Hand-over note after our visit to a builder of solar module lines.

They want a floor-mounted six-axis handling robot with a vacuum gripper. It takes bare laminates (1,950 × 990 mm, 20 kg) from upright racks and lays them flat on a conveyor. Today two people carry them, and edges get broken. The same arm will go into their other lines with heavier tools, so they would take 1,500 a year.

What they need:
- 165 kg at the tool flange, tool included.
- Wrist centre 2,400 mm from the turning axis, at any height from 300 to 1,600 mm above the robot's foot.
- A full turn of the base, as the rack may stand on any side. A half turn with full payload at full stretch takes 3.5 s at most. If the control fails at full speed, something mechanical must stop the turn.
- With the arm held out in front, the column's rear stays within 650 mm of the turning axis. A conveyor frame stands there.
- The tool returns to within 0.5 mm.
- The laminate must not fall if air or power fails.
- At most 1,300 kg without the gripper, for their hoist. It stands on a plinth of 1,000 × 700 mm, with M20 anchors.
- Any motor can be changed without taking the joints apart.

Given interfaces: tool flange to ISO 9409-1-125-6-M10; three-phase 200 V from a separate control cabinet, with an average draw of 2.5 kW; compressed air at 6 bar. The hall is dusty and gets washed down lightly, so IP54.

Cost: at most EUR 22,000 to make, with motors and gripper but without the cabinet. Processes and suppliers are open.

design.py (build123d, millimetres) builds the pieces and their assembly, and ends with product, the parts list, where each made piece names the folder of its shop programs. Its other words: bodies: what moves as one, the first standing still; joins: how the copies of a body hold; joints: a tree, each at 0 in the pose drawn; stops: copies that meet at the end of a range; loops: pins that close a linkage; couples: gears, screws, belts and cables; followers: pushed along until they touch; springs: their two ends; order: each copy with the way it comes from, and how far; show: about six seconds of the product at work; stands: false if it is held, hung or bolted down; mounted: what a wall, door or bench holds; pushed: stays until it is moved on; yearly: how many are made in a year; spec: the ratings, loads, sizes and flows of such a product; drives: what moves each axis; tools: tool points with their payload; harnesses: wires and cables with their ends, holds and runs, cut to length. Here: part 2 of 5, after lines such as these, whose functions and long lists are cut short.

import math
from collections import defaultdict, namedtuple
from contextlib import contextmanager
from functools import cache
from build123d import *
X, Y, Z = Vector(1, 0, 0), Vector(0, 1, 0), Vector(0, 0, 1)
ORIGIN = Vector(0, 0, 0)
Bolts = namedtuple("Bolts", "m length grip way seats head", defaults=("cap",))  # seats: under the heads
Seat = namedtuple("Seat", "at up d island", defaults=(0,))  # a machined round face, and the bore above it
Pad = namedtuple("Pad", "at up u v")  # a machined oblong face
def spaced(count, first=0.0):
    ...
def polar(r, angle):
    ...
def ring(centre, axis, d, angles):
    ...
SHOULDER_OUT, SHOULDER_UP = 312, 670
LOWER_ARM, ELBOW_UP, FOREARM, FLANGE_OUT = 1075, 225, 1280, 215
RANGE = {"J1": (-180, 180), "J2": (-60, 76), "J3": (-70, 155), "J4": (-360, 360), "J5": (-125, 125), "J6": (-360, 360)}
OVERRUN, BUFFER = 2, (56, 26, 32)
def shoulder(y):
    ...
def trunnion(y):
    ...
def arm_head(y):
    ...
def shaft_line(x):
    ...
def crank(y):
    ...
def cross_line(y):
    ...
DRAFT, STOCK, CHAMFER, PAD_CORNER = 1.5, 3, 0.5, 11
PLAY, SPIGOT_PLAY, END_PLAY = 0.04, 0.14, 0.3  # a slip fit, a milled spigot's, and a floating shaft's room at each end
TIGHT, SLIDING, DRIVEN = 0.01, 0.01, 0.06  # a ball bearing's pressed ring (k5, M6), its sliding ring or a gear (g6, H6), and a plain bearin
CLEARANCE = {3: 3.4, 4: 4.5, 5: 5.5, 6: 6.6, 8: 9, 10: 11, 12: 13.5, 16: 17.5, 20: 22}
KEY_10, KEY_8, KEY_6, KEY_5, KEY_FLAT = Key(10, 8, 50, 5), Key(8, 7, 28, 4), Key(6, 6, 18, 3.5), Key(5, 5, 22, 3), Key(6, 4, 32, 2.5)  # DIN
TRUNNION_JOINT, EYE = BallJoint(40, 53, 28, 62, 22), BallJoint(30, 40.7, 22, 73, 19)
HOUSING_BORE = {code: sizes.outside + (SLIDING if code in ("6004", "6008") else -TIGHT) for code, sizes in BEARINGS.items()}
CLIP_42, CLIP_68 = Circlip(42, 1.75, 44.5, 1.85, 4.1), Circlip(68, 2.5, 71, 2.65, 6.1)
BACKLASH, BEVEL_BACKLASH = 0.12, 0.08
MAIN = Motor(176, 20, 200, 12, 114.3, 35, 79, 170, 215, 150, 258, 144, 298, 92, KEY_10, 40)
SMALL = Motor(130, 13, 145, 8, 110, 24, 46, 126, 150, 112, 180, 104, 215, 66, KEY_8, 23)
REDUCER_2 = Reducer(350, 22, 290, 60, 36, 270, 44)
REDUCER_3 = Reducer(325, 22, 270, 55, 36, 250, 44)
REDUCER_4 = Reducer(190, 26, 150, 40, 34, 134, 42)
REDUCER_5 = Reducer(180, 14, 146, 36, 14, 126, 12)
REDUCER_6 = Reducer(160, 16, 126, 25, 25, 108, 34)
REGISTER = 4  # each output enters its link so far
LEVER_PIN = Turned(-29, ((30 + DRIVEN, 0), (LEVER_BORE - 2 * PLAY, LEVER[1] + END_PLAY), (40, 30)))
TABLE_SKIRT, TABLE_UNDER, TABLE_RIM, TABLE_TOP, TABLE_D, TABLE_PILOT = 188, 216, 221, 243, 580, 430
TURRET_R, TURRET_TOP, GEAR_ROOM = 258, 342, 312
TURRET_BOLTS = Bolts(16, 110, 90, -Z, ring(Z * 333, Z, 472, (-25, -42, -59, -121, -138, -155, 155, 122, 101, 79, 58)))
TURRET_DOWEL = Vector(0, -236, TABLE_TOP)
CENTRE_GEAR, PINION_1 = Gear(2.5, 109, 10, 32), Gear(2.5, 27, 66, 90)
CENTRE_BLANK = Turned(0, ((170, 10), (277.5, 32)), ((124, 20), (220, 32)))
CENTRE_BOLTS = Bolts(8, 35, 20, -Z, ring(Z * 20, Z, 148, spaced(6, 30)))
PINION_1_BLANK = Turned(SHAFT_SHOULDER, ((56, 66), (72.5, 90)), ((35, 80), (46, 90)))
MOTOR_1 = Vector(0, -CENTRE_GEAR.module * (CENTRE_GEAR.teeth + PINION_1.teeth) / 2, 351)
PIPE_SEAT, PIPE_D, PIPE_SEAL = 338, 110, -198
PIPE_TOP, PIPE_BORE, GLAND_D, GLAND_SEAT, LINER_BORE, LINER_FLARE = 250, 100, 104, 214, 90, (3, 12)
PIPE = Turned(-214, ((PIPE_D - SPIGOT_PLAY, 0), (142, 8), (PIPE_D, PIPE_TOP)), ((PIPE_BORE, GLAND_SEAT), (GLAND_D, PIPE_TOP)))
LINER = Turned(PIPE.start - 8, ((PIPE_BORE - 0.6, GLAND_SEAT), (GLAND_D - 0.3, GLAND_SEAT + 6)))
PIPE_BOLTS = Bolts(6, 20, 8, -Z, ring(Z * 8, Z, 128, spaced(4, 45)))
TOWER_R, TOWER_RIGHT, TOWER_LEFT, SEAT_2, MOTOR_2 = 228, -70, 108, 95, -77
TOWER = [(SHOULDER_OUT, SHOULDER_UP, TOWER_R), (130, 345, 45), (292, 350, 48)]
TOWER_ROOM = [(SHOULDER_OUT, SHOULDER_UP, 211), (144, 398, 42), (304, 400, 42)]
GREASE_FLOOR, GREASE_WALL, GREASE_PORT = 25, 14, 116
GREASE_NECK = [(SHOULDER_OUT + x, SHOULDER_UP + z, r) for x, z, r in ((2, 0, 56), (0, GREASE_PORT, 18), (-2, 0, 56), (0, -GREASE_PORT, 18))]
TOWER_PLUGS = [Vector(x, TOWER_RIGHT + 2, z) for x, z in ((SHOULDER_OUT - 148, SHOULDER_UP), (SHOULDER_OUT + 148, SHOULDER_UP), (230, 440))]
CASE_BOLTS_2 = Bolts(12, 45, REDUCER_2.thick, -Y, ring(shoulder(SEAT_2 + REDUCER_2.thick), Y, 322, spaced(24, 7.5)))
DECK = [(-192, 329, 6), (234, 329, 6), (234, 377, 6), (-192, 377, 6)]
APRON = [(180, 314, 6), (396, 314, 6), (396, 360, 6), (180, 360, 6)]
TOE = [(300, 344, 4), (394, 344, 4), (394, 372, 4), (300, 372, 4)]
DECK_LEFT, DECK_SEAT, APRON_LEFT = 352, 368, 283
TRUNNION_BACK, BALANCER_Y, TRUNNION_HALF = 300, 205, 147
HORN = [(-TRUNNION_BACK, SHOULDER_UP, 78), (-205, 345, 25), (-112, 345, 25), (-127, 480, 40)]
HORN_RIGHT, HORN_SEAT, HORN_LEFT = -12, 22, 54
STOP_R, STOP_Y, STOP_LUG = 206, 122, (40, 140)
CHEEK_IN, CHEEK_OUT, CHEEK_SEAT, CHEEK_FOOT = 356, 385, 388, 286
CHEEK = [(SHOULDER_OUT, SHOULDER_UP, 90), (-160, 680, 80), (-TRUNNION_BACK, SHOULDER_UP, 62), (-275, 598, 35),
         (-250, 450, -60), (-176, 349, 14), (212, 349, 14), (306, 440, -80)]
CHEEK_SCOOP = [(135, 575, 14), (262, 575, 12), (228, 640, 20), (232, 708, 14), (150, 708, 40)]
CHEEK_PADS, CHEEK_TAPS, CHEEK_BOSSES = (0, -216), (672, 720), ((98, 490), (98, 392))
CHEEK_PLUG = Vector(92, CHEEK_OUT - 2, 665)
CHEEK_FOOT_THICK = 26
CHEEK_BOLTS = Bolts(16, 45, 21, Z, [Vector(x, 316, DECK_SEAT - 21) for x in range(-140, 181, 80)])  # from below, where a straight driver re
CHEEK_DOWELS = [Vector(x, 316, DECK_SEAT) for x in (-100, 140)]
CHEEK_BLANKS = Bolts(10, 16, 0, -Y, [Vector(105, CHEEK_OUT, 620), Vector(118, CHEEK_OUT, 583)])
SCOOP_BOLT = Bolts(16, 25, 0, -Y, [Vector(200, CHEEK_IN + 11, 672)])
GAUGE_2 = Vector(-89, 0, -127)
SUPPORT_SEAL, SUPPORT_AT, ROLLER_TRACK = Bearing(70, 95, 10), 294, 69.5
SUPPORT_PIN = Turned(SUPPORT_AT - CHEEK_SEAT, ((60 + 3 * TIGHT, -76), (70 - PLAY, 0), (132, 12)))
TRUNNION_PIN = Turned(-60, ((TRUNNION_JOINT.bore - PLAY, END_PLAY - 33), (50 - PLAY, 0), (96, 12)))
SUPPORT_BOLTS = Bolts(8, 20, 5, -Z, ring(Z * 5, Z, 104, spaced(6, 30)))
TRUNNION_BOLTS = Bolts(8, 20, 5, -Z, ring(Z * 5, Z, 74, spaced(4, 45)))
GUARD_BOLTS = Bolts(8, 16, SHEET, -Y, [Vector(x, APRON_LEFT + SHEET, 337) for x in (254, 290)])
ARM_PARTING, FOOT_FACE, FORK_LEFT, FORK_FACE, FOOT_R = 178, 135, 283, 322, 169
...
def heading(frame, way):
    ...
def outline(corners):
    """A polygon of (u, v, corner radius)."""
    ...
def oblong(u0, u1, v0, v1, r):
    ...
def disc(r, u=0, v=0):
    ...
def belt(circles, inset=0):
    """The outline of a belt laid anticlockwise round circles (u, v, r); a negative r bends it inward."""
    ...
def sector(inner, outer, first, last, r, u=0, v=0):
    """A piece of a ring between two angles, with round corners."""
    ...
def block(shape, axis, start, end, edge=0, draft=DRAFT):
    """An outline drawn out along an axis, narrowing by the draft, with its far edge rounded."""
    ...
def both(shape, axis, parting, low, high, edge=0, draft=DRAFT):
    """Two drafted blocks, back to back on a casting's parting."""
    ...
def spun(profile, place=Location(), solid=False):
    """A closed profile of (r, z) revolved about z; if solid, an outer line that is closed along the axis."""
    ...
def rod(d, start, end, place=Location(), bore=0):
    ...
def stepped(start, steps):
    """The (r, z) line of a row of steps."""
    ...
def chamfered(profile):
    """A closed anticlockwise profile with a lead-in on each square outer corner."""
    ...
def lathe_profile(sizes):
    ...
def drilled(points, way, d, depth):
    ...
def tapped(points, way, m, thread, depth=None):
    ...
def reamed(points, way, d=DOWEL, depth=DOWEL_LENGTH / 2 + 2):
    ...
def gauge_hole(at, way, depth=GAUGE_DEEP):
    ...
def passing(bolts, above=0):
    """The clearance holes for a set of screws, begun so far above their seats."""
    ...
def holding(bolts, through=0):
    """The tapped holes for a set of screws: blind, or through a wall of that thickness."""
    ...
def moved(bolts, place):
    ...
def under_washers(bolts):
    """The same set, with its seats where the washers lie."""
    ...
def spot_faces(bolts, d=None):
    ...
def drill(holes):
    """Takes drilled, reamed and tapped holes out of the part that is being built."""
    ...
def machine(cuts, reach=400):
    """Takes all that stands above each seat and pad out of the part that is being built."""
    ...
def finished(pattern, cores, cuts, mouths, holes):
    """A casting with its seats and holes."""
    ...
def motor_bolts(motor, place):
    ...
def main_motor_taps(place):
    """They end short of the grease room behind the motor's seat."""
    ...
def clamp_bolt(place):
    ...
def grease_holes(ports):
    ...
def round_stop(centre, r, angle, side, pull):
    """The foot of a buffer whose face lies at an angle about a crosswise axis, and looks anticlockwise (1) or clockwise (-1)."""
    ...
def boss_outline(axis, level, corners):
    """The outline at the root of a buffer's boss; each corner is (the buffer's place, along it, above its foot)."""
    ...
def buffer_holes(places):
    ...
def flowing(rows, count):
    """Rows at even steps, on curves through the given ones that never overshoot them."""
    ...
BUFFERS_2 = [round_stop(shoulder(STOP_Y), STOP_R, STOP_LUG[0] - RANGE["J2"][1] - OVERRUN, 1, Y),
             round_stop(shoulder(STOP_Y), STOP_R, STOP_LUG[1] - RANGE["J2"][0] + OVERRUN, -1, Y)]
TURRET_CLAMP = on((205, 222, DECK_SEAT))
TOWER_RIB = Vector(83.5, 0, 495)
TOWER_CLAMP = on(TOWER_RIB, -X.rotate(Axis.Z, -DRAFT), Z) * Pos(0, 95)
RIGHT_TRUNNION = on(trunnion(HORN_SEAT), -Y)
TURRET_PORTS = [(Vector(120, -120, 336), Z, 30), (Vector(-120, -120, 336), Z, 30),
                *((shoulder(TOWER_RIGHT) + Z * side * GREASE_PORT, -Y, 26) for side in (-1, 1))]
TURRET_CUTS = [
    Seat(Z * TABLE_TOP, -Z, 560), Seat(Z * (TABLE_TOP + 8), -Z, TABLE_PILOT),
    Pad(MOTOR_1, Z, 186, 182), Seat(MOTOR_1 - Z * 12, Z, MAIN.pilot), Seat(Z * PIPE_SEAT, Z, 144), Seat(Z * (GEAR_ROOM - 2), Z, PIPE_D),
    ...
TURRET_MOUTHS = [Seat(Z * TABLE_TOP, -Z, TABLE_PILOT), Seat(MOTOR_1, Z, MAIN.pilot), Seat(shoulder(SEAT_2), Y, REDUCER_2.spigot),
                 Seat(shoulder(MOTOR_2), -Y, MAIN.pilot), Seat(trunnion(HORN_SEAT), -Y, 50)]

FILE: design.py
TURRET_SLING_HOLES = drilled([(-160, HORN_LEFT, 440), (-225, HORN_LEFT, 550)], -Y, 18, 72)
TURRET_HOLES = (
    passing(TURRET_BOLTS, 45) + TURRET_SLING_HOLES + reamed([TURRET_DOWEL], Z) + holding(CASE_BOLTS_2)
    + main_motor_taps(on(MOTOR_1, -Z)) + main_motor_taps(on(shoulder(MOTOR_2), Y))
    + holding(moved(PIPE_BOLTS, on(Z * PIPE_SEAT))) + passing(CHEEK_BOLTS) + reamed(CHEEK_DOWELS, -Z) + holding(GUARD_BOLTS)
    + holding(moved(TRUNNION_BOLTS, RIGHT_TRUNNION)) + holding(clamp_bolt(TURRET_CLAMP)) + holding(clamp_bolt(TOWER_CLAMP)) + grease_holes(TURRET_PORTS)
    + buffer_holes(BUFFERS_2) + tapped(ring(shoulder(TOWER_LEFT), Y, 376, range(-15, 91, 15)), -Y, 8, 12)  # the ring takes a movable stop
)


@cache
def turret_pattern():
    with BuildPart() as made:
        add(spun([(268, TABLE_TOP - STOCK), (268, 266), (264, 270), (TURRET_R, 272), (TURRET_R, TURRET_TOP + 10)], solid=True))
        add(both(oblong(-300, 300, 200, TURRET_TOP, 20), Y, 0, -280, 280), mode=Mode.INTERSECT)
        add(block(oblong(-97, 97, 300, MOTOR_1.Z + 7.5, 12), Y, 0, -259, 4, draft=1.2))
        add(block(outline(DECK), Y, 0, DECK_LEFT + STOCK, draft=0.95))
        add(block(outline(APRON), Y, 0, APRON_LEFT + 2, draft=1.1))
        add(both(outline(TOE), Y, 0, -45, 40, 2))
        add(block(belt(TOWER), Y, 0, TOWER_RIGHT, 40))
        add(block(belt(TOWER), Y, 0, TOWER_LEFT, 28))
        add(block(oblong(TOWER_RIB.X, TOWER_RIB.X + 28, TOWER_RIB.Z - 23, TOWER_RIB.Z + 23, 7), Y, 0, 145, 2))
        add(block(oblong(SHOULDER_OUT - 94, SHOULDER_OUT + 94, SHOULDER_UP - 94, SHOULDER_UP + 94, 20), Y, TOWER_RIGHT + 5, MOTOR_2 - STOCK, draft=5))
        add(block(belt(HORN), Y, 0, HORN_RIGHT, 6))
        add(block(belt(HORN), Y, 0, HORN_LEFT - 8, 10))
        add(block(disc(58, -TRUNNION_BACK, SHOULDER_UP), Y, 40, HORN_LEFT + STOCK, draft=8))
        for place in BUFFERS_2:
            add(block(boss_outline(Y, 0, [(place, u, w) for u, w in ((-30, 0), (36, 0), (16, -72), (-44, -72))]), Y, 0, 136, 1))
        add(block(disc(REDUCER_2.flange / 2, SHOULDER_OUT, SHOULDER_UP), Y, 140, SEAT_2 + STOCK), mode=Mode.SUBTRACT)
        add(block(disc(62, -TRUNNION_BACK, SHOULDER_UP), Y, HORN_RIGHT - 1, HORN_SEAT - 2, 4, draft=5), mode=Mode.SUBTRACT)
    return made.part


@cache
def turret_cores():
    under = TABLE_TOP - STOCK
    with BuildPart() as gear_room:
        add(spun([(240, under - 50), (285, under - 35), (285, under), (212.5, under), (212.5, GEAR_ROOM - 8), (204, GEAR_ROOM),
                  (52, GEAR_ROOM), (52, PIPE_SEAT + 2), (82, PIPE_SEAT + 2), (82, 400), (0, 440), (0, under - 110)]))
        add(spun([(0, 300), (54.5, 300), (54.5, 390), (0, 420)], on((0, MOTOR_1.Y, 0))))
    behind_reducer = REDUCER_2.spigot / 2 - 2
    with BuildPart() as grease_room:
        add(block(disc(behind_reducer, SHOULDER_OUT, SHOULDER_UP), Y, GREASE_FLOOR, 150))
        add(block(belt(GREASE_NECK), Y, GREASE_FLOOR, -48, 6))
        add(block(disc(55, SHOULDER_OUT, SHOULDER_UP), Y, -40, -125))
    with BuildPart() as dry_room:
        add(both(belt(TOWER_ROOM), Y, 0, -48, 55, 22))
        add(block(disc(behind_reducer + GREASE_WALL + 3, SHOULDER_OUT, SHOULDER_UP), Y, 60, GREASE_FLOOR - GREASE_WALL, 12), mode=Mode.SUBTRACT)
        add(block(belt(GREASE_NECK, -GREASE_WALL), Y, GREASE_FLOOR, -50), mode=Mode.SUBTRACT)
        add([block(disc(PLUG_D / 2 - 2, p.X, p.Z), Y, -40, -125) for p in TOWER_PLUGS])
    return [gear_room.part, grease_room.part, dry_room.part]


def make_turret():
    return finished(turret_pattern(), turret_cores(), TURRET_CUTS, TURRET_MOUTHS, TURRET_HOLES)


SUPPORT, LEFT_TRUNNION = on(shoulder(CHEEK_SEAT), Y), on(trunnion(CHEEK_SEAT), Y)
CHEEK_CUTS = [
    Seat(SUPPORT.position, Y, 160), Seat(shoulder(328), Y, 70), Seat(LEFT_TRUNNION.position, Y, 120), Seat(trunnion(CHEEK_IN - 2), Y, 50),
    Seat(CHEEK_PLUG, Y, 60), Seat(CHEEK_PLUG - Y * 31, Y, PLUG_D),
    Pad(Vector(20, CHEEK_IN - 2, DECK_SEAT - 20), -Y, 420, 40), Pad(Vector(20, 330, DECK_SEAT + CHEEK_FOOT_THICK + 20), -Y, 420, 40),
]
CHEEK_MOUTHS = [Seat(SUPPORT.position, Y, 70), Seat(LEFT_TRUNNION.position, Y, 50)]
CHEEK_EYES = tapped([(x, CHEEK_SEAT, z) for x in CHEEK_PADS for z in CHEEK_TAPS] + [(130, CHEEK_OUT, 428)], -Y, 12, 37)
CHEEK_HOLES = (CHEEK_EYES + holding(CHEEK_BOLTS, CHEEK_FOOT_THICK) + reamed(CHEEK_DOWELS, Z, depth=32) + holding(moved(SUPPORT_BOLTS, SUPPORT))
               + holding(moved(TRUNNION_BOLTS, LEFT_TRUNNION)) + holding(CHEEK_BLANKS) + holding(SCOOP_BOLT, 27) + gauge_hole(shoulder(CHEEK_OUT) + GAUGE_2, -Y, 32)
               + tapped([(x, CHEEK_OUT, 365) for x in range(-61, 48, 36)], -Y, 5, 10) + tapped([(137, CHEEK_OUT, 534)], -Y, 8, 12))


@cache
def cheek_pattern():
    with BuildPart() as made:
        add(block(belt(CHEEK), Y, CHEEK_IN, CHEEK_OUT, 11, draft=3))
        add(block(outline(CHEEK_SCOOP), Y, CHEEK_OUT + 1, CHEEK_IN + 11, 4, draft=8), mode=Mode.SUBTRACT)
        add(block(disc(72, SHOULDER_OUT, SHOULDER_UP), Y, CHEEK_IN + 5, CHEEK_SEAT + STOCK, draft=5))
        add(block(disc(53, -TRUNNION_BACK, SHOULDER_UP), Y, CHEEK_IN + 5, CHEEK_SEAT + STOCK, draft=5))
        add(block(disc(84, SHOULDER_OUT, SHOULDER_UP), Y, CHEEK_IN, 332, 6, draft=12))
        add(block(disc(22, SCOOP_BOLT.seats[0].X, SCOOP_BOLT.seats[0].Z), Y, CHEEK_IN, CHEEK_IN - 16, draft=12))
        add(block(oblong(-175, 215, DECK_SEAT - 4, DECK_SEAT + 30, 6), Y, CHEEK_IN, CHEEK_FOOT, 3))
        add([block(oblong(x - 26, x + 26, 646, 744, 8), Y, CHEEK_OUT - 2, CHEEK_SEAT, draft=20) for x in CHEEK_PADS])
        add([block(disc(16, x, z), Y, CHEEK_OUT - 2, CHEEK_SEAT, draft=20) for x, z in CHEEK_BOSSES])
        for x, z, d in ((SHOULDER_OUT, SHOULDER_UP, 70), (-TRUNNION_BACK, SHOULDER_UP, 50), (CHEEK_PLUG.X, CHEEK_PLUG.Z, PLUG_D)):
            add(block(disc(d / 2 - 2, x, z), Y, CHEEK_SEAT + 4, 325), mode=Mode.SUBTRACT)
    return made.part


def make_support_cheek():
    return finished(cheek_pattern(), [], CHEEK_CUTS, CHEEK_MOUTHS, CHEEK_HOLES)


ARM_CLAMPS = [on((0, y, z), Y, Z) for y, z in ((CHANNEL_FLOOR, 400), (CHANNEL_FLOOR, 640), (COVER_SEAT, STRAP_AT))]
CRANK_PLACE = on(crank(FORK_FACE), Y)
BUFFERS_3 = [round_stop(arm_head(STOP_Y_3), STOP_R_3, angle, side, -Y) for angle, side in zip(STOP_FACES, (1, -1))]
ARM_CUTS = [
    Seat(Y * FOOT_FACE, -Y, 350), Seat(Y * (FOOT_FACE + REGISTER), -Y, REDUCER_2.output),
    Seat(arm_head(HEAD_FACE), -Y, 364), Seat(arm_head(HEAD_FACE + REGISTER), -Y, REDUCER_3.output),
    *(Seat(p, -Y, 60) for p in CORE_HOLES), *(Seat(p + Y * 14, -Y, PLUG_D) for p in CORE_HOLES),
    Seat(Y * FORK_FACE, Y, 350), Seat(Y * SUPPORT_AT, Y, HOUSING_BORE["NU1012"]),
    Pad(Vector(0, COVER_SEAT, 541), Y, 168, 486), Pad(Vector(0, COVER_SEAT, STRAP_AT), Y, 2 * STRAP_HALF + 10, STRAP_WIDE + 10),
    *spot_faces(OUTPUT_BOLTS_3), *spot_faces(OUTPUT_BOLTS_2, 19), *spot_faces(SUNK_BOLTS_2, 19), Seat(crank(BALANCER_Y - EYE_ROOM / 2), Y, CRANK_BORE - 1),
]
ARM_MOUTHS = [Seat(Y * FOOT_FACE, -Y, REDUCER_2.output), Seat(arm_head(HEAD_FACE), -Y, REDUCER_3.output),
              Seat(Y * FORK_FACE, Y, HOUSING_BORE["NU1012"])]
ARM_DRAINS = drilled([(0, CHANNEL_FLOOR, z) for z in (450, 705)], -Y, 18, 62)
CRANK_HOLE = [hole for d, depth in ((EYE.bore, 193), (CRANK_BORE, 109)) for hole in reamed([crank(FORK_FACE + STOCK)], -Y, d, depth)]
ARM_HOLES = (
    ARM_DRAINS + passing(OUTPUT_BOLTS_2, 2) + passing(SUNK_BOLTS_2, 19) + passing(OUTPUT_BOLTS_3, 2) + CRANK_HOLE + holding(moved(CRANK_BOLTS, CRANK_PLACE))
    + holding(COVER_BOLTS) + holding(STRAP_BOLTS) + [hole for place in ARM_CLAMPS for hole in holding(clamp_bolt(place))]
    + tapped(ring(arm_head(HEAD_LEFT), Y, 316, range(-45, 226, 15)), -Y, 12, 20) + tapped(ARM_TAPS, -Y, 6, 8) + buffer_holes(BUFFERS_3)
    + gauge_hole(GAUGE_2 + Y * FORK_FACE, -Y) + gauge_hole(arm_head(ARM_PARTING + 8) - X * HEAD_R, X)
)


def beam_section(z, rear, front, left_rear, left_front, right, left, wall=0):
    lean = (ARM_PARTING - right) * math.tan(math.radians(3))
    low = min(22, 0.7 * (ARM_PARTING - right - wall)) - wall / 2
    corners = [(rear + wall, ARM_PARTING, 0), (rear + lean + wall, right + wall, low), (front - lean - wall, right + wall, low),
               (front - wall, ARM_PARTING, 0), (left_front - wall, left - wall, 26 - wall), (left_rear + wall, left - wall, 16 - wall)]
    return Pos(0, 0, z) * outline(corners)


@cache
def arm_pattern():
    with BuildPart() as made:
        loft([beam_section(*row) for row in flowing(BEAM, 25)])
        add(block(disc(FOOT_R), Y, ARM_PARTING, FOOT_FACE - STOCK))
        add(block(disc(FOOT_R), Y, ARM_PARTING, FORK_FACE + STOCK, 7))
        add(block(disc(HEAD_R, 0, LOWER_ARM), Y, ARM_PARTING, HEAD_FACE - STOCK))
        add(block(disc(HEAD_R, 0, LOWER_ARM), Y, ARM_PARTING, HEAD_LEFT, 7))
        add(block(sector(181, 230, *STOP_LUG, 4), Y, ARM_PARTING, 112))
        lug = boss_outline(Y, 156, [(BUFFERS_3[k], u, 0) for k, u in ((0, -31), (0, 31), (1, 31), (1, -31))])
        add(block(lug, Y, 156, 112, 1))
        add(block(outline([(151, 178, 6), (200, 219, 6), (174, 250, 6), (119, 204, 6)]), Y, ARM_PARTING, 22, 2, draft=1.1))
        add([block(sector(66, 138, a - 48, a + 48, 16, 0, LOWER_ARM), Y, HEAD_LEFT + 1, HEAD_FLOOR, 4, draft=2) for a in POCKETS], mode=Mode.SUBTRACT)
        add(block(disc(54, 0, LOWER_ARM), Y, HEAD_LEFT + 1, HEAD_LEFT - 20, 6, draft=5), mode=Mode.SUBTRACT)
        add(block(disc(52, 0, LOWER_ARM), Y, HEAD_FACE - STOCK, HEAD_LEFT - 34, 8), mode=Mode.SUBTRACT)
        add([block(sector(81, 137, *angles, 9), Y, FORK_FACE + 4, FORK_LEFT) for angles in WINDOWS], mode=Mode.SUBTRACT)
        add(block(disc(44), Y, FORK_FACE + 4, SUPPORT_AT - 4, 3, draft=2), mode=Mode.SUBTRACT)
    return made.part


@cache
def arm_cores():
    with BuildPart() as cable_way:
        add(block(oblong(-CHANNEL_HALF - 1, CHANNEL_HALF + 1, 90, 964, 6), Y, CHANNEL_FLOOR - 2, 290, draft=1.1))
        add(block(outline([(y, z + (y == 292) * 3, 0) for y, z in CHANNEL]), X, -60, 60, draft=0), mode=Mode.INTERSECT)
        add(block(outline(FORK_SLOT), Y, ARM_PARTING, FORK_LEFT))
        add(block(oblong(*NUT_SWEEP, 30), Y, ARM_PARTING + 1, NUT_FLOOR, 4, draft=5))
        add(block(disc(31, -CRANK, 0), Y, NUT_FLOOR - 1, BALANCER_Y - 14, draft=8), mode=Mode.SUBTRACT)
        add(block(disc(18, -CRANK, 0), Y, BALANCER_Y - 15, BALANCER_Y - 9), mode=Mode.SUBTRACT)
        add(block(disc(35, -CRANK, 0), Y, FORK_LEFT + 1, BALANCER_Y + 14, draft=4), mode=Mode.SUBTRACT)
    with BuildPart() as hollow:
        loft([beam_section(*row, wall=ARM_WALL) for row in flowing(BEAM, 25) if 60 < row[0] < 920])
        add(block(outline(CHANNEL_BACK), X, -160, 72, draft=0), mode=Mode.SUBTRACT)
        add(block(outline(FORK_BACK), Y, 130, 330, draft=0), mode=Mode.SUBTRACT)
        add(block(disc(FOOT_R - 20), Y, FORK_LEFT - ARM_WALL, 330, draft=0), mode=Mode.SUBTRACT)
        add([block(disc(PLUG_D / 2 - 2, p.X, p.Z), Y, 160, 105) for p in CORE_HOLES])
    return [cable_way.part, hollow.part]


def make_lower_arm():
    return finished(arm_pattern(), arm_cores(), ARM_CUTS, ARM_MOUTHS, ARM_HOLES)


def end_print(r, at, way):
    """A core's print that covers an end face, so that the face needs no draft."""
    return spun([(0, 0), (r, 0), (r, 30), (0, 30 + r / 2)], on(at, way))


TRUNNION_BORE = TRUNNION_JOINT.outside - DRIVEN
CAN_CUTS = [Seat(X * CAN_BACK, -X, 310), Seat(X * (CAN_BACK + 8), -X, CAN_BORE), Seat(X * CAN_NOSE, X, 90), Seat(X * (CAN_SEAT - 2), X, BUSH_SEAT),
            *(Seat(way * (TRUNNION_HALF - deep), way, d) for way in (Y, -Y) for d, deep in ((104, 0), (TRUNNION_BORE, TRUNNION_JOINT.outer), (54, 27)))]
CAN_MOUTHS = [Seat(X * CAN_BACK, -X, CAN_BORE), Seat(X * CAN_NOSE, X, BUSH_SEAT), *(Seat(way * TRUNNION_HALF, way, TRUNNION_BORE) for way in (Y, -Y))]
CAN_HOLES = holding(LID_BOLTS) + grease_holes([(NOSE_NIPPLE, Z, 21), (BREATHER, -Z, 18)])


@cache
def can_pattern():
    with BuildPart() as made:
        add(spun(CAN, on(ORIGIN, X, Z), solid=True))
        for side in (1, -1):
            add(block(disc(42), Y, side * 120, side * (TRUNNION_HALF + STOCK), draft=3))
            add(block(disc(25), Y, side * (TRUNNION_HALF + 4), side * (TRUNNION_HALF - 22), draft=3), mode=Mode.SUBTRACT)
    return made.part


@cache
def can_cores():
    with BuildPart() as core:
        add(spun(CAN_ROOM, on(ORIGIN, X, Z), solid=True))
        add([end_print(155, X * (CAN_BACK - STOCK), -X), end_print(48, X * (CAN_NOSE + STOCK), X)])
    return [core.part]


def make_balancer_housing():
    return finished(can_pattern(), can_cores(), CAN_CUTS, CAN_MOUTHS, CAN_HOLES)


LID_CUTS = [Seat(X * (CAN_BACK + 6), X, 250), Seat(X * CAN_BACK, X, 320, CAN_BORE - SPIGOT_PLAY), *spot_faces(LID_BOLTS)]
LID_HOLES = passing(LID_BOLTS, 2) + holding(JACK_BOLT, LID_FLOOR - LID_BOSS)


@cache
def lid_pattern():
    face = CAN_BACK + STOCK
    with BuildPart() as made:
        add(block(disc(146), X, face, CAN_BACK - 18, 2))
        add(block(disc(121.5), X, face, LID_BACK, 16))
        add(block(disc(20), X, LID_BACK, LID_BOSS, draft=15))
        add(block(disc(118.5), X, face, face + 6))
        add(block(disc(111), X, face + 7, LID_FLOOR, 5), mode=Mode.SUBTRACT)
    return made.part


def make_balancer_lid():
    return finished(lid_pattern(), [], LID_CUTS, [], LID_HOLES)


ELBOW_PORTS = [(Vector(-105, MOTOR_3, z), -Y, 28) for z in (45, -45)]
ELBOW_CUTS = [Seat(Y * SEAT_3, Y, 348), Seat(Y * (SEAT_3 - REDUCER_3.sunk - 2), Y, REDUCER_3.spigot), Seat(Y * (MOTOR_3 - 5), Y, MAIN.pilot),
              Pad(Vector(-17, MOTOR_3, 0), -Y, 218, 184), Pad(Vector(SPLIT, 25, -46), X, 190, 280)]
ELBOW_MOUTHS = [Seat(Y * SEAT_3, Y, REDUCER_3.spigot), Seat(Y * MOTOR_3, -Y, MAIN.pilot)]
ELBOW_SLING_HOLES = drilled([(140, ELBOW_LEFT + 1, -136), (182, ELBOW_LEFT + 1, -68)], -Y, 18, 170)
ELBOW_HOLES = (holding(CASE_BOLTS_3) + main_motor_taps(on(Y * MOTOR_3, Y)) + holding(SPLIT_BOLTS)
               + reamed(SPLIT_DOWELS, -X) + grease_holes(ELBOW_PORTS) + ELBOW_SLING_HOLES + gauge_hole((-172, ELBOW_PARTING + 8, 0), X))


@cache
def elbow_pattern():
    front, stop = SPLIT + 6, STOP_FACES[1] - RANGE["J3"][1] - OVERRUN
    hub = belt([(0, 0, 152), (10, -132, 40), (front - 8, -164, 8), (front - 8, 72, 8), (150, 100, -20)])
    nose = outline([(-20, -171, 16), (front - 0.5, -171, 8), (front - 0.5, 79, 8), (98, 79, 14), (98, -102, 16), (-20, -102, 16)])
    with BuildPart() as made:
        add(block(disc(172), Y, ELBOW_PARTING, SEAT_3 + STOCK))
        add(block(disc(172), Y, ELBOW_PARTING, 82, 6))
        add(block(hub, Y, ELBOW_PARTING, MOTOR_3 + 3, 5))
        add(block(hub, Y, ELBOW_PARTING, ELBOW_LEFT, 4))
        add(both(outline([(*polar(r, stop - behind), 5) for r, behind in ((164, 0), (166, 34), (244, 11), (244, 0))]), Y, ELBOW_PARTING, 86, 139, 2))
        add(block(oblong(-124, 90, -90, 90, 14), Y, MOTOR_3 + 6, MOTOR_3 - STOCK, draft=5))
        add(block(nose, Y, ELBOW_PARTING, ELBOW_RIGHT, 3, draft=1.2))
        add(block(disc(REDUCER_3.spigot / 2 - 2), Y, SEAT_3 + 4, MOTOR_3 + 27), mode=Mode.SUBTRACT)
        add(block(disc(55), Y, MOTOR_3 + 28, MOTOR_3 - 5), mode=Mode.SUBTRACT)
        add(block(outline([(0, -156, 8), (162, -156, 10), (162, 62, 10), (114, 62, 10), (114, -118, 22), (0, -118, 8)]), Y, ELBOW_RIGHT - 1, 56, 4, draft=1.2),
            mode=Mode.SUBTRACT)
    return made.part


def make_elbow_housing():
    return finished(elbow_pattern(), [], ELBOW_CUTS, ELBOW_MOUTHS, ELBOW_HOLES)


CASE_PORTS = [(Vector(LID_FRONT, -150, 320), X, 26), (Vector(LID_FRONT, -118, 116), X, 26)]
EAR_LEFT = Plane((SPLIT - STOCK, EAR_SIDE, 0), Z, Y.rotate(Axis.Z, -DRAFT))
ELBOW_CLAMP = EAR_LEFT.location * Pos(272, 28) * Rot(0, 0, 35)
HOSE_POST = Plane((SPLIT - STOCK, ELBOW_RIGHT, 0), Z, (-Y).rotate(Axis.Z, DRAFT)).location * Pos(80, -93) * Rot(0, 0, -30)
CASE_CUTS = [Pad(Vector(SPLIT, -18, 96), -X, 410, 560), Pad(Vector(CASE_FRONT, 0, 112), X, 290, 520), Seat(shaft_line(WHEEL_SEAT), X, WHEEL_BORE),
             Pad(Vector(EAR_FRONT, 161, 231), X, 48, 170), Pad(IO_BOX_AT + Z * 10 - Y * 6, X, 78, 128), *spot_faces(LOBE_BOLTS, 22),
             *(Seat(at, out, 22) for at, out, _ in CASE_PORTS), *spot_faces(under_washers(SPLIT_BOLTS), 32)]
CASE_MOUTHS = [Seat(shaft_line(CASE_FRONT), X, WHEEL_BORE)]
CASE_HOLES = (passing(SPLIT_BOLTS, 22) + passing(LOBE_BOLTS, 2) + reamed(SPLIT_DOWELS + COVER_DOWELS, X) + holding(ROOT_BOLTS) + holding(GEAR_COVER_BOLTS)
              + holding(BRACKET_BOLTS) + holding(VALVE_BOLTS) + holding(IO_BOX_BOLTS) + holding(clamp_bolt(ELBOW_CLAMP)) + grease_holes(CASE_PORTS)
              + tapped([(285, 24, -144)], Z, 8, 12) + tapped([HOSE_POST.position], heading(HOSE_POST, -Z), 8, 14)
              + holding(moved(TOP_PLATE_BOLTS, TOP_PLATE_PLACE)) + tapped([(296, 103.5, z) for z in (43, 5, -63)], -Y, 5, 6))

def case_pockets():
    return [oblong(-8, 54, -122, 88, 16), oblong(132, 164, 188, 272, 10), oblong(70, 96, 76, 112, 10),
            *(sector(70, 108, a - 39, a + 39, 8, 0, ELBOW_UP) for a in spaced(4, 45))]


@cache
def case_pattern():
    back, front = SPLIT - STOCK, CASE_FRONT + STOCK
    with BuildPart() as made:
        add(block(oblong(ELBOW_RIGHT, ELBOW_LEFT, -171, 170, 18), X, back, front, 8))
        add(block(outline([(SPLIT + 10, -172, 0), (front + 5, -172, 0), (front + 5, -128, 0)]), Y, -100, 150, draft=0), mode=Mode.SUBTRACT)
        add(block(disc(ROOT_R, 0, ELBOW_UP), X, back, front))
        add(block(belt(GEAR_COVER), X, back, LID_FRONT + 2, 4))
        add(block(oblong(-48, 48, 336, TOP_PAD, 6), X, back, EAR_FRONT, 2))
        add(block(oblong(90, EAR_SIDE, 160, 302, 10), X, back, EAR_FRONT + 2))
        add(block(oblong(98, 139, back * math.tan(math.radians(DRAFT)), 176, 3), X, back, 250, 2))  # its underside is the lower stop of axis 3
        add(block(disc(52.5, 0, ELBOW_UP), X, front + 1, back - 1), mode=Mode.SUBTRACT)
        add([block(shape, X, back, CASE_FRONT - 22, 4) for shape in case_pockets()], mode=Mode.SUBTRACT)
    return made.part


def make_gear_case():
    return finished(case_pattern(), [], CASE_CUTS, CASE_MOUTHS, CASE_HOLES)


WRIST_MOTORS = {4: on(MOTOR_4, X, -Y), 5: on(MOTOR_5, X, Z), 6: on(MOTOR_6, X, Z)}  # x: the side of the sockets
COVER_CLAMP = on((SPLIT + STOCK, -172, GEAR_COVER[1][1] + GEAR_COVER[1][2]), Z.rotate(Axis.Y, -DRAFT), -Y) * Pos(0, -45)
GEAR_COVER_CUTS = [Pad(Vector(SPLIT, -40, ELBOW_UP), X, 360, 300), Seat(shaft_line(COVER_FLOOR), X, 96), Seat(shaft_line(WHEEL_5_BLANK.start), X, HOUSING_BORE["6010"]),
                   Pad(Vector(MOTOR_FACE, -40, ELBOW_UP), -X, 360, 300), Seat(MOTOR_6 + X * 8, -X, SMALL.pilot),
                   Seat(MOTOR_4 + X * 31, -X, SMALL.pilot), Seat(MOTOR_5 + X * 31, -X, SMALL.pilot)]
GEAR_COVER_MOUTHS = [Seat(shaft_line(COVER_FLOOR), X, HOUSING_BORE["6010"]), *(Seat(p.position, -X, SMALL.pilot) for p in WRIST_MOTORS.values())]
GEAR_COVER_HOLES = (drilled(GEAR_COVER_BOLTS.seats, X, CLEARANCE[8], GEAR_COVER_BOLTS.grip + 2) + holding(LOBE_BOLTS) + reamed(COVER_DOWELS, -X)
                    + holding(clamp_bolt(COVER_CLAMP)) + [hole for place in WRIST_MOTORS.values() for hole in holding(motor_bolts(SMALL, place))])


@cache
def gear_cover_pattern():
    rim, back = SPLIT + STOCK, MOTOR_FACE - STOCK
    with BuildPart() as made:
        add(block(belt(GEAR_COVER), X, rim, back))
        add(block(belt(GEAR_COVER_ROOM), X, rim, COVER_FLOOR + 1.5), mode=Mode.SUBTRACT)
        add([block(disc(r, p.Y, p.Z), X, COVER_FLOOR + 3, back - 1) for p, r in ((MOTOR_4, 53), (MOTOR_5, 53), (MOTOR_6, 37))], mode=Mode.SUBTRACT)
    return made.part


def make_gear_cover():
    return finished(gear_cover_pattern(), [], GEAR_COVER_CUTS, GEAR_COVER_MOUTHS, GEAR_COVER_HOLES)


FOREARM_PORTS = [(Vector(BULKHEAD + 10, 0, ELBOW_UP + side * 100), Z * side, 32) for side in (1, -1)]
FOREARM_CUTS = [Seat(shaft_line(SPIGOT_END), -X, 130), Seat(shaft_line(SPIGOT_END + 1 + ROOT_SEAL.width), -X, ROOT_SEAL.outside),
                Seat(shaft_line(CASE_FRONT), -X, 300, WHEEL_BORE - SPIGOT_PLAY), Seat(shaft_line(ROOT_FACE), X, 300, 222),
                Seat(shaft_line(BELL), X, 210), Seat(shaft_line(BELL - REDUCER_4.sunk - 2), X, REDUCER_4.spigot),
                Seat(shaft_line(BULKHEAD), X, 92), Seat(shaft_line(BULKHEAD - INPUT_SEAL.width), X, INPUT_SEAL.outside)]
FOREARM_MOUTHS = [Seat(shaft_line(BELL), X, REDUCER_4.spigot), Seat(shaft_line(BULKHEAD), X, INPUT_SEAL.outside), Seat(shaft_line(SPIGOT_END), -X, ROOT_SEAL.outside)]
FOREARM_HOLES = (passing(ROOT_BOLTS) + holding(CASE_BOLTS_4) + grease_holes(FOREARM_PORTS) + gauge_hole(shaft_line(BELL - 8) + Z * BELL_R, -Z)
                 + tapped([(x + step, 0, ELBOW_UP + 76) for x in TUBE_PADS for step in (-12, 12)], -Z, 8, 12))


@cache
def forearm_pattern():
    with BuildPart() as made:
        with BuildSketch(Plane(shaft_line(0), Y, -Z)):
            with BuildLine():
                Spline(TUBE)
                Line(TUBE[-1], FLARE[0])
                Spline(FLARE)
                Polyline(FLARE[-1], (BELL_R, 931), (BELL_R, BELL + STOCK), (0, BELL + STOCK), (0, CAST_SPIGOT), (57, CAST_SPIGOT), (59, CASE_FRONT - STOCK),
                         (ROOT_R, CASE_FRONT - STOCK), (ROOT_R, ROOT_FACE + 1), (110, ROOT_FACE + 5), TUBE[0])
            make_face()
        revolve(axis=Axis(shaft_line(0), X))
        add([block(oblong(x - 26, x + 26, -17, 17, 8), Z, ELBOW_UP + 55, ELBOW_UP + 76, 2, draft=8) for x in TUBE_PADS])
        add([block(disc(16, at.X, 0), Z, ELBOW_UP + out.Z * 80, at.Z, draft=8) for at, out, _ in FOREARM_PORTS])
    return made.part


@cache
def forearm_cores():
    with BuildPart() as core:
        add(spun([(0, 200), (146, 270), (146, CASE_FRONT - STOCK), (59, CASE_FRONT - STOCK), (57, CAST_SPIGOT), *TUBE_ROOM, (0, BELL + STOCK)], on(shaft_line(0), X)))
        add(end_print(106, shaft_line(BELL + STOCK), X))
    return [core.part]


def make_forearm():
    return finished(forearm_pattern(), forearm_cores(), FOREARM_CUTS, FOREARM_MOUTHS, FOREARM_HOLES)


CROSS_5, CROSS_6, IDLER_6, HEAD_6 = on(cross_line(0), -Y), on(cross_line(0), Y), on(ORIGIN, Y), on(ORIGIN, X, -Y)
BETWEEN_6 = on(-X * APEX / 2, Y)
WRIST_CUTS = [
    Seat(X * WRIST_BACK, -X, 200), Seat(X * -188, -X, 92),
    Pad(Vector(-60, -SIDE, 0), -Y, 370, 250), Seat(-Y * (FORK_HALF - 3), -Y, REDUCER_5.spigot), Seat(cross_line(-52), -Y, 92),
    Pad(Vector(-70, SIDE, 0), Y, 330, 190), *(Seat(p.position + Y * y, Y, d) for p in (CROSS_6, IDLER_6) for y, d in ((CARTRIDGE_SEAT, 86), (33, CARTRIDGE_D))),
]
WRIST_MOUTHS = [Seat(X * WRIST_BACK, -X, 92), Seat(-Y * SIDE, -Y, REDUCER_5.spigot), Seat(cross_line(-SIDE), -Y, 92),
                Seat(cross_line(CARTRIDGE_SEAT), Y, CARTRIDGE_D), Seat(Y * CARTRIDGE_SEAT, Y, CARTRIDGE_D)]
NECK_PORTS = [(Vector(-165, 0, side * 58), Z * side, 12) for side in (1, -1)]
WRIST_LEDGES = [Pad(Vector(WRIST_SEAT + 12, 0, side * 63), Z * side, 24, 150) for side in (1, -1)] + [Seat(at, out, 16) for at, out, _ in NECK_PORTS]
NECK_HOLES = ([hole for at, out, wall in NECK_PORTS for hole in tapped([at], -out, 8, wall + 3)]
              + gauge_hole((WRIST_BACK + 8, 0, 95), -Z) + gauge_hole((0, FORK_HALF + 10, 62), -Z))
IDLER_HOLE = reamed([BETWEEN_6.position + Y * SIDE], -Y, 16, SIDE - FORK_HALF + 2)
WRIST_HOLES = (passing(WRIST_BOLTS, 4) + holding(CASE_BOLTS_5) + holding(LEFT_BOLTS, 12) + holding(RIGHT_BOLTS, 12) + NECK_HOLES + IDLER_HOLE
               + holding(moved(BIG_CARTRIDGE_BOLTS, CROSS_5)) + holding(moved(CARTRIDGE_BOLTS, CROSS_6)) + holding(moved(CARTRIDGE_BOLTS, IDLER_6)))


def wall(shape, axis, near, far):
    """A wall that stands square to the parting z = 0, and thins by the draft above and below it."""
    low, high = sorted((near, far))
    plan = oblong(-300, 300, low, high, 0) if axis is Y else oblong(low, high, -300, 300, 0)
    return block(shape, axis, low - 1, high + 1, draft=0) & both(plan, Z, 0, -110, 110, draft=1.1)


@cache
def wrist_pattern():
    face = SIDE + STOCK + 1
    with BuildSketch() as right_plate:  # with a lobe under each ear of its cover
        add(belt(RIGHT_COVER))
        add([belt([(p.X, p.Z, COVER_BOSS), (p.X, 0, COVER_BOSS + 2.5)]) for p in RIGHT_BOLTS.seats])
    with BuildPart() as made:
        add(wall(disc(95), X, WRIST_BACK - 4, WRIST_SEAT + 3))
        add(rod(118, WRIST_SEAT, -APEX - 2, on(ORIGIN, X)))
        add(rod(114, -90, 90, CROSS_6))
        add(wall(right_plate.face(), Y, -PLATE_IN, -face))
        add(wall(belt(LEFT_COVER), Y, PLATE_IN, face))
        add(wall(disc(98), Y, -FORK_HALF, -92))
        add(wall(oblong(-APEX, 0, -52, 52, 0), Y, -FORK_HALF - 1, -92) & both(oblong(-APEX, 0, -95, -50, 0), Z, 0, -60, 60))
        add(wall(belt([(0, 0, 62), (-APEX, 0, 50)]), Y, FORK_HALF, 92))
    return made.part


@cache
def wrist_cores():
    with BuildPart() as neck:
        add(spun([(0, -290), (43.5, -265), (43.5, -192), (48, -188), (48, -162), (34, -150), (0, -150)], on(ORIGIN, X)))
        add(spun([(0, -155), (43.5, -130), (43.5, -56), (48, -52), (48, -26), (34, -14), (34, 33), (28.5, 37), (28.5, 130), (0, 145)], CROSS_6))
    fork = spun([(0, -165), (70.5, -130), (70.5, -45), (28.5, -10), (28.5, 130), (0, 145)], IDLER_6)
    return [neck.part, fork]


def make_wrist_body():
    return finished(wrist_pattern(), wrist_cores(), WRIST_CUTS + WRIST_LEDGES, WRIST_MOUTHS, WRIST_HOLES)


HUB_PORTS = [(Vector(0, 0, side * HUB_R), Z * side, 26) for side in (1, -1)]
# The room of reducer 6 has its own inlet and outlet, on the sides, where they swing clear of the fork
REDUCER_PORTS = [(Vector(110, side * HUB_HALF, 0), Y * side, 9) for side in (1, -1)]
HUB_CUTS = [Seat(X * SEAT_6, X, 180), Seat(X * (SEAT_6 - REDUCER_6.sunk - 1), X, REDUCER_6.spigot), Seat(X * CARTRIDGE_SEAT, X, 86), Seat(X * 48, X, CARTRIDGE_D),
            Seat(-Y * HUB_HALF, -Y, 150), Seat(-Y * (HUB_HALF - REGISTER), -Y, REDUCER_5.output), Seat(Y * HUB_HALF, Y, 130),
            Seat(Y * (HUB_HALF - HEAD_SEAL.width), Y, HEAD_SEAL.outside), Seat(Y * HEAD_BEARING, Y, HOUSING_BORE["6812"]),
            *(Seat(at, out, 20) for at, out, _ in REDUCER_PORTS), Seat(SWIVEL_SEAT, -Y, 26)]
HUB_MOUTHS = [Seat(X * SEAT_6, X, REDUCER_6.spigot), Seat(X * CARTRIDGE_SEAT, X, CARTRIDGE_D), Seat(-Y * HUB_HALF, -Y, REDUCER_5.output),
              Seat(Y * HUB_HALF, Y, HEAD_SEAL.outside)]
# The gauge of axis 6 reaches from the head to the tool flange's dowel hole
HUB_GAUGE_HOLES = gauge_hole((0, HUB_HALF - 16, HUB_R), -Z) + gauge_hole((SEAT_6 - 8, 80, 0), -Y)
HUB_GREASE_HOLES = grease_holes(HUB_PORTS + REDUCER_PORTS)
HUB_HOLES = (holding(CASE_BOLTS_6) + holding(OUTPUT_BOLTS_5) + holding(moved(CARTRIDGE_BOLTS, HEAD_6)) + holding(SWIVEL_BOLT)
             + HUB_GREASE_HOLES + HUB_GAUGE_HOLES)


@cache
def hub_pattern():
    side = HUB_HALF + STOCK
    with BuildPart() as made:
        add(spun([(69, -side), (69, -26), (HUB_R, -14), (HUB_R, side)], IDLER_6, solid=True))
        add(spun([(52, 0), (53, 112), (80, 132), (80, SEAT_6 + STOCK)], on(ORIGIN, X), solid=True))
        add([spun([(0, -6), (11, -6), (9, 2), (0, 2.5)], on(at, out)) for at, out, *_ in [*REDUCER_PORTS, (SWIVEL_SEAT, -Y)]])
    return made.part


@cache
def hub_cores():
    side = HUB_HALF + STOCK
    with BuildPart() as core:
        add(spun([(32, 0), (32, 48), (28.5, 52), (28.5, CARTRIDGE_SEAT + 2), (45, CARTRIDGE_SEAT + 2), (45, 118), (60.5, 131), (60.5, SEAT_6 + STOCK)],
                 on(ORIGIN, X), solid=True))
        add(spun([(28, -36), (35, -29), (35, side)], IDLER_6, solid=True))
        add([end_print(88, X * (SEAT_6 + STOCK), X), end_print(62, Y * side, Y)])
    return [core.part, end_print(77, -Y * side, -Y)]


def make_wrist_head():
    return finished(hub_pattern(), hub_cores(), HUB_CUTS, HUB_MOUTHS, HUB_HOLES)


def side_cover_pattern(circles, bolts, deep):
    """The left cover's screws pass through bosses inside its wall, the right cover's through ears outside it, clear of the large gears."""
    side = -bolts.way.Y
    rim, top = side * (SIDE - STOCK), side * (SIDE + deep)
    outward = [Vector(p.X - min(max(p.X, -APEX), 0), 0, p.Z).normalized() for p in bolts.seats]
    bosses = [belt([(q.X, q.Z, COVER_BOSS) for q in (p, p + out * side * 10)]) for p, out in zip(bolts.seats, outward)]
    with BuildPart() as room:
        add(block(belt(circles, COVER_WALL), Y, rim, top - side * COVER_WALL, 3))
        if side > 0:
            add([block(boss, Y, top, rim) for boss in bosses], mode=Mode.SUBTRACT)
    with BuildPart() as made:
        add(block(belt(circles), Y, rim, top, 8))
        if side < 0:
            add([block(ear, Y, rim, bolts.seats[0].Y - 2) for ear in bosses])
        add(room.part, mode=Mode.SUBTRACT)
        if side > 0:
            add(block(oblong(COVER_SEAM - 2, COVER_SEAM + 2, -66, 66, 1.5), Y, top, top - 1.5, draft=20), mode=Mode.SUBTRACT)
    return made.part


def side_cover_ports(bolts, deep):
    return [(Vector(-100, 0, z) - bolts.way * (SIDE + deep), -bolts.way, 8) for z in (34, -34)]


def side_cover_cuts(bolts):
    return [Pad(Vector(-60, 0, 0) - bolts.way * SIDE, bolts.way, 370, 250), *spot_faces(bolts)]


def side_cover_holes(bolts, deep):
    return passing(bolts, 5) + grease_holes(side_cover_ports(bolts, deep))


def make_left_wrist_cover():
    return finished(side_cover_pattern(LEFT_COVER, LEFT_BOLTS, LEFT_DEEP), [], side_cover_cuts(LEFT_BOLTS), [], side_cover_holes(LEFT_BOLTS, LEFT_DEEP))


def make_right_wrist_cover():
    return finished(side_cover_pattern(RIGHT_COVER, RIGHT_BOLTS, RIGHT_DEEP), [], side_cover_cuts(RIGHT_BOLTS), [], side_cover_holes(RIGHT_BOLTS, RIGHT_DEEP))


# ================================================================ turned pieces and gears
def keyway_depth(key, bore):
    """From the axis to the floor of a hub's keyway."""
    return bore / 2 + key.height - key.sunk + 0.3


def keyway(key, bore, start, end):
    return block(oblong(0, keyway_depth(key, bore), -key.width / 2, key.width / 2, 0), Z, start, end, draft=0)


def key_shape(key):
    """A key with round ends, lying along z on x = 0."""
    with BuildPart() as made:
        with BuildSketch(Plane.YZ):
            SlotOverall(key.length, key.width, rotation=90)
        extrude(amount=key.height)
    return made.part


def key_place(key, d, z):
    return Pos(d / 2 - key.sunk, 0, z)


def hexagon(flats, start, end):
    with BuildPart() as made:
        with BuildSketch(Plane.XY.offset(start)):
            RegularPolygon(flats / 2, 6, major_radius=False)
        extrude(amount=end - start)
    return made.part


def turned(sizes, cuts=(), holes=()):
    with BuildPart() as made:
        add(spun(lathe_profile(sizes)))
        machine(cuts)
        if holes:
            drill(holes)
    return made.part


def clip_groove(clip, face, way):
    """(diameter, from, to) of the groove for a circlip that lies this way from a bearing's face."""
    return clip.groove, *sorted((face, face + way * clip.slot))


def grooved(part, *grooves):
    with BuildPart() as made:
        add(part)
        add(grooves, mode=Mode.SUBTRACT)
    return made.part


def half_gap(r, pitch_r, module, backlash=BACKLASH):
    """Half the angle between two 20 degree involute teeth at a radius."""
    def involute(at):
        angle = math.acos(min(1, pitch_r * math.cos(math.radians(20)) / at))
        return math.tan(angle) - angle

    return math.degrees((math.pi / 2 * module + backlash) / 2 / pitch_r + involute(r) - involute(pitch_r))


def spur_gear(blank, gear, key=None, bore=0, holes=()):
    pitch_r = gear.module * gear.teeth / 2
    flank = [Vector(polar(r, half_gap(r, pitch_r, gear.module))) for r in (pitch_r + k * gear.module for k in (-1.25, -0.1, 1.05))]
    other = [Vector(p.X, -p.Y) for p in flank]
    with BuildSketch() as gap:
        with BuildLine():
            ThreePointArc(flank)
            Polyline(flank[2], flank[2] + X, other[2] + X, other[2])
            ThreePointArc(other)
            Line(other[0], flank[0])
        make_face()
        fillet(gap.vertices().group_by(Axis.X)[0], (0.25 + 4 / gear.teeth) * gear.module)
    with BuildPart() as made:
        add(spun(lathe_profile(blank)))
        with PolarLocations(0, gear.teeth):
            add(block(gap.face(), Z, gear.start - 1, gear.end + 1, draft=0), mode=Mode.SUBTRACT)
        if key:
            add(keyway(key, bore, blank.start, blank.outside[-1][1]), mode=Mode.SUBTRACT)
        if holes:
            drill(holes)
    return made.part


def make_centre_gear():
    return spur_gear(CENTRE_BLANK, CENTRE_GEAR, holes=passing(CENTRE_BOLTS))


def make_pinion_1():
    return spur_gear(PINION_1_BLANK, PINION_1, MAIN.key, MAIN.shaft)


def make_pinion_4():
    return spur_gear(PINION_4_BLANK, PINION_4, SMALL.key, SMALL.shaft)


def make_pinion_5():
    return spur_gear(PINION_5_BLANK, PINION_5, SMALL.key, SMALL.shaft)


def make_wheel_4():
    return spur_gear(WHEEL_4_BLANK, WHEEL_4, KEY_FLAT, SHAFT_4.d)


def make_wheel_5():
    return spur_gear(WHEEL_5_BLANK, WHEEL_5, KEY_FLAT, SHAFT_5.d)


def make_side_gear():
    return spur_gear(SIDE_BLANK, SIDE_GEAR, KEY_6, 20)


def make_side_pinion():
    return spur_gear(SIDE_PINION_BLANK, SIDE_PINION, KEY_6, 20)


IDLER_GROOVE = clip_groove(CLIP_42, SIDE_IDLER.start, -1)


def make_side_idler():
    return grooved(spur_gear(SIDE_IDLER_BLANK, SIDE_IDLER), rod(*IDLER_GROOVE))


def make_idler_pin():
    return turned(IDLER_PIN, holes=shaft_end(IDLER_PIN.outside[-1][1]))


def bevel_point(bevel, high, across=0.0):
    """A point at a mitre gear's heel, so high above the pitch cone; the apex is the origin and the shank lies along z."""
    pitch_r = BEVEL_MODULE * bevel.teeth / 2
    return Vector(pitch_r + high / math.sqrt(2), across, pitch_r - high / math.sqrt(2))


def bevel_toe(bevel):
    return 1 - bevel.face / bevel_point(bevel, 0).length


def bevel_profile(bevel):
    tip, root = bevel_point(bevel, BEVEL_TIP), bevel_point(bevel, 0)
    toe, end = tip * bevel_toe(bevel), bevel.shank[-1][1]
    cone = [(2 * root.X * bevel_toe(bevel) - bevel.front, bevel.front), (toe.X, toe.Z), (tip.X, tip.Z), (2 * root.X - bevel.back, bevel.back)]
    return chamfered(cone + stepped(bevel.back, bevel.shank) + stepped(bevel.front, bevel.inside or ((0, end),))[::-1])


def bevel_gap(bevel):
    """The two flanks and the round root of one gap, at the heel."""
    cone = bevel_point(bevel, 0).length
    flat = [polar(cone + high, half_gap(cone + high, cone, BEVEL_MODULE, BEVEL_BACKLASH)) for high in (BEVEL_TIP + 0.8, 0.6, -BEVEL_ROOT)]
    left, right = ([bevel_point(bevel, u - cone, side * v) for u, v in flat] for side in (1, -1))
    flank = Edge.make_three_point_arc(*left)
    return [flank, Edge.make_tangent_arc(left[2], flank % 1, right[2]), Edge.make_three_point_arc(*right[::-1])]


def bevel_key(bevel):
    return key_place(KEY_6, 20, bevel.shank[-1][1] - 12)


def shaft_end(z):
    return tapped([Z * z], -Z, 8, 16)


def bevel_gear(bevel):
    edges = bevel_gap(bevel)
    gap = Face(Wire([*edges, Edge.make_line(edges[2] @ 1, edges[0] @ 0)]))
    with BuildPart() as cutter:
        loft([gap.scale(size, about=ORIGIN) for size in (bevel_toe(bevel) - 0.06, 1.06)], ruled=True)
    with BuildPart() as made:
        add(spun(bevel_profile(bevel)))
        with PolarLocations(0, bevel.teeth):
            add(cutter.part, mode=Mode.SUBTRACT)
        if not bevel.inside:
            add(bevel_key(bevel) * key_shape(KEY_6), mode=Mode.SUBTRACT)
            drill(shaft_end(bevel.shank[-1][1]))
    return made.part


def make_input_bevel_5():
    with BuildPart() as made:
        add(bevel_gear(BEVEL_5_IN))
        add(keyway(KEY_FLAT, SHAFT_5.d, BEVEL_5_IN.front, BEVEL_5_IN.shank[-1][1]), mode=Mode.SUBTRACT)
    return made.part


def make_cross_bevel_5():
    return bevel_gear(BEVEL_5_OUT)


def make_input_bevel_6():
    with BuildPart() as made:
        add(bevel_gear(BEVEL_6_IN))
        add(keyway(KEY_5, SHAFT_6.d, BEVEL_6_IN.front, BEVEL_6_IN.shank[-1][1]), mode=Mode.SUBTRACT)
    return made.part


def make_cross_bevel_6():
    return bevel_gear(BEVEL_6_OUT)


def shaft_keys(shaft, key=KEY_FLAT):
    return [key_place(key, shaft.d, end + way * (KEY_IN + key.length / 2)) for end, way in ((shaft.start, 1), (shaft.end, -1))]


def drive_shaft(shaft, d, key=KEY_FLAT, holes=()):
    """A tube or bar with a lead-in cone and a keyseat at each end."""
    (deep, long), r, bore = SHAFT_LEAD, d / 2, shaft.d / 2 - shaft.wall if shaft.wall else 0
    with BuildPart() as made:
        add(spun([(bore, shaft.start), (r - deep, shaft.start), (r, shaft.start + long), (r, shaft.end - long), (r - deep, shaft.end), (bore, shaft.end)]))
        add([place * key_shape(key) for place in shaft_keys(shaft, key)], mode=Mode.SUBTRACT)
        if holes:
            drill(holes)
    return made.part


NEEDLE_HOLES = reamed([Z * SHAFT_5.start], Z, NEEDLE_SEAT, NEEDLE_DEEP) + reamed([Z * SHAFT_5.end], -Z, NEEDLE_SEAT, NEEDLE_DEEP)


def make_drive_shaft_4():
    return drive_shaft(SHAFT_4, SHAFT_4.d - PLAY)


def make_drive_shaft_5():
    pilots = [hole._replace(d=NEEDLE.outside - 0.5, depth=hole.depth + 1) for hole in NEEDLE_HOLES]
    return drive_shaft(SHAFT_5, SHAFT_5.d - PLAY, holes=NEEDLE_HOLES + pilots)


def make_drive_shaft_6():
    return drive_shaft(SHAFT_6, SHAFT_6.d, KEY_5)


# The keyway runs out in a cross hole
COUPLING_HOLES = (drilled([(COUPLING.outside[0][0] / 2, 0, COUPLING.inside[0][1] - 2)], -X, 9, 7)
                  + [hole for place in SET_SCREWS for hole in tapped([place.origin + place.z_dir], -place.z_dir, 6, 10)])


def make_coupling():
    with BuildPart() as made:
        add(turned(COUPLING, holes=COUPLING_HOLES))
        add(keyway(SMALL.key, SMALL.shaft, COUPLING.start, COUPLING_HOLES[0].at.Z), mode=Mode.SUBTRACT)
        add(keyway(KEY_5, SHAFT_6.d, COUPLING.start, COUPLING.outside[0][1]), mode=Mode.SUBTRACT)
    return made.part


def make_cable_pipe():
    with BuildPart() as made:
        add(turned(PIPE, holes=passing(PIPE_BOLTS)))
        add(o_ring_groove(PIPE_D, PIPE_SEAL), mode=Mode.SUBTRACT)
    return made.part


def liner_profile():
    (deep, long), r = LINER_FLARE, LINER_BORE / 2
    return chamfered([*stepped(LINER.start, LINER.outside), (r, LINER.outside[-1][1]), (r, LINER.start + long), (r + deep, LINER.start)])


def make_pipe_liner():
    return spun(liner_profile())


def make_lever_pin():
    return turned(LEVER_PIN)


SUPPORT_CUTS, TRUNNION_CUTS = spot_faces(SUPPORT_BOLTS), spot_faces(TRUNNION_BOLTS)


def make_support_pin():
    return turned(SUPPORT_PIN, SUPPORT_CUTS, passing(SUPPORT_BOLTS, 7))


def make_trunnion_pin():
    return turned(TRUNNION_PIN, TRUNNION_CUTS, passing(TRUNNION_BOLTS, 7))


def make_crank_pin():
    return turned(CRANK_PIN, holes=passing(CRANK_BOLTS))


def make_piston():
    return turned(PISTON)


def guide_profile():
    """Its tip is coned, so that the coils ride on."""
    (deep, long), (*outside, (r, end)) = GUIDE_LEAD, stepped(SPRING_GUIDE.start, SPRING_GUIDE.outside)
    return chamfered([*outside, (r, end - long), (r - deep, end), *stepped(SPRING_GUIDE.start, SPRING_GUIDE.inside)[::-1]])


def make_spring_guide():
    return spun(guide_profile())


BUSH_HOLES = [hole for way in (X, -X) for hole in drilled([Z * BUSH_GROOVE - way * BUSH_SEAT / 2], way, 3, 7)]


def make_rod_bush():
    """Grease from the nipple on the nose runs round the groove, and through two holes to the rod."""
    with BuildPart() as made:
        add(turned(ROD_BUSH, holes=BUSH_HOLES))
        add(o_ring_groove(BUSH_SEAT, BUSH_GROOVE), mode=Mode.SUBTRACT)
    return made.part


ROD_HOLES = tapped([ORIGIN], Z, 20, 36) + tapped([Z * ROD_LENGTH], -Z, 30, 48)


def make_piston_rod():
    with BuildPart() as made:
        add(rod(ROD_D, 0, ROD_LENGTH))
        drill(ROD_HOLES)
    return made.part


def coil(spring):
    return rod(spring.outer, 0, spring.seat - PISTON_AT - spring.step, bore=spring.outer - 2 * spring.wire)


def make_outer_spring():
    return coil(SPRINGS["Outer spring"])


def make_middle_spring():
    return coil(SPRINGS["Middle spring"])


def make_inner_spring():
    return coil(SPRINGS["Inner spring"])


def make_end_washer():
    outside, hole, thick = END_WASHER
    return folded(pierced(disc(outside / 2), [(0, 0, hole)]), thick)


ADAPTER_PLACE = on(ORIGIN, X)
ADAPTER_CUTS = spot_faces(OUTPUT_BOLTS_4)
ADAPTER_HOLES = passing(OUTPUT_BOLTS_4, 11) + holding(moved(WRIST_BOLTS, ADAPTER_PLACE.inverse()), WRIST_BACK - ADAPTER.start)
ADAPTER_GROOVE = clip_groove(CLIP_68, ADAPTER_CLIP, 1)
CARTRIDGE_GROOVE, BIG_CARTRIDGE_GROOVE = (clip_groove(CLIP_42, sleeve.start + CLIP_IN, -1) for sleeve in (CARTRIDGE, BIG_CARTRIDGE))


def make_wrist_adapter():
    return grooved(turned(ADAPTER, ADAPTER_CUTS, ADAPTER_HOLES), rod(*ADAPTER_GROOVE))


def make_cartridge():
    return grooved(turned(CARTRIDGE, holes=passing(CARTRIDGE_BOLTS)), rod(*CARTRIDGE_GROOVE), o_ring_groove(CARTRIDGE_D, CARTRIDGE_RING))


BIG_CARTRIDGE_RELIEF = Seat(Vector(APEX, 0, SIDE - 1), Z, REDUCER_5.flange + 2)  # it clears reducer 5


def make_large_cartridge():
    return grooved(turned(BIG_CARTRIDGE, [BIG_CARTRIDGE_RELIEF], passing(BIG_CARTRIDGE_BOLTS)), rod(*BIG_CARTRIDGE_GROOVE))


def shim_blank():
    return pierced(disc(42), [(0, 0, CARTRIDGE_D + 0.5), *((p.X, p.Y, CLEARANCE[5]) for p in CARTRIDGE_BOLTS.seats)])


def make_shim():
    return folded(shim_blank(), SHIM)


def large_shim_blank():
    return pierced(sector(46.5, 58, 30, 330, 2), [(p.X, p.Y, CLEARANCE[5]) for p in BIG_CARTRIDGE_BOLTS.seats])


def make_large_shim():
    return folded(large_shim_blank(), SHIM)


def make_bearing_spacer():
    return turned(SPACER)


def make_inner_spacer():
    return turned(INNER_SPACER)


def hub_spacer_blank():
    return pierced(disc(HUB_SPACER[0] / 2), [(0, 0, HUB_SPACER[1])])


def make_hub_spacer():
    return folded(hub_spacer_blank(), HUB_GAP)


TOOL_FLANGE_CUTS = spot_faces(OUTPUT_BOLTS_6)
TOOL_FLANGE_HOLES = passing(OUTPUT_BOLTS_6, 11) + holding(TOOL_BOLTS) + reamed([TOOL_DOWEL], -Z)


def make_tool_flange():
    return turned(TOOL_FLANGE, TOOL_FLANGE_CUTS, TOOL_FLANGE_HOLES)

# ================================================================ gripper
EJECTOR_BOLTS = Bolts(5, 16, 6, -Z, [Vector(x, 0, PLATE_FRONT + 6) for x in (-38, 38)])
PLATE_CUTS = [Seat(Z * FLANGE_OUT, -Z, 160 + SPIGOT_PLAY), *spot_faces(RAIL_BOLTS)]
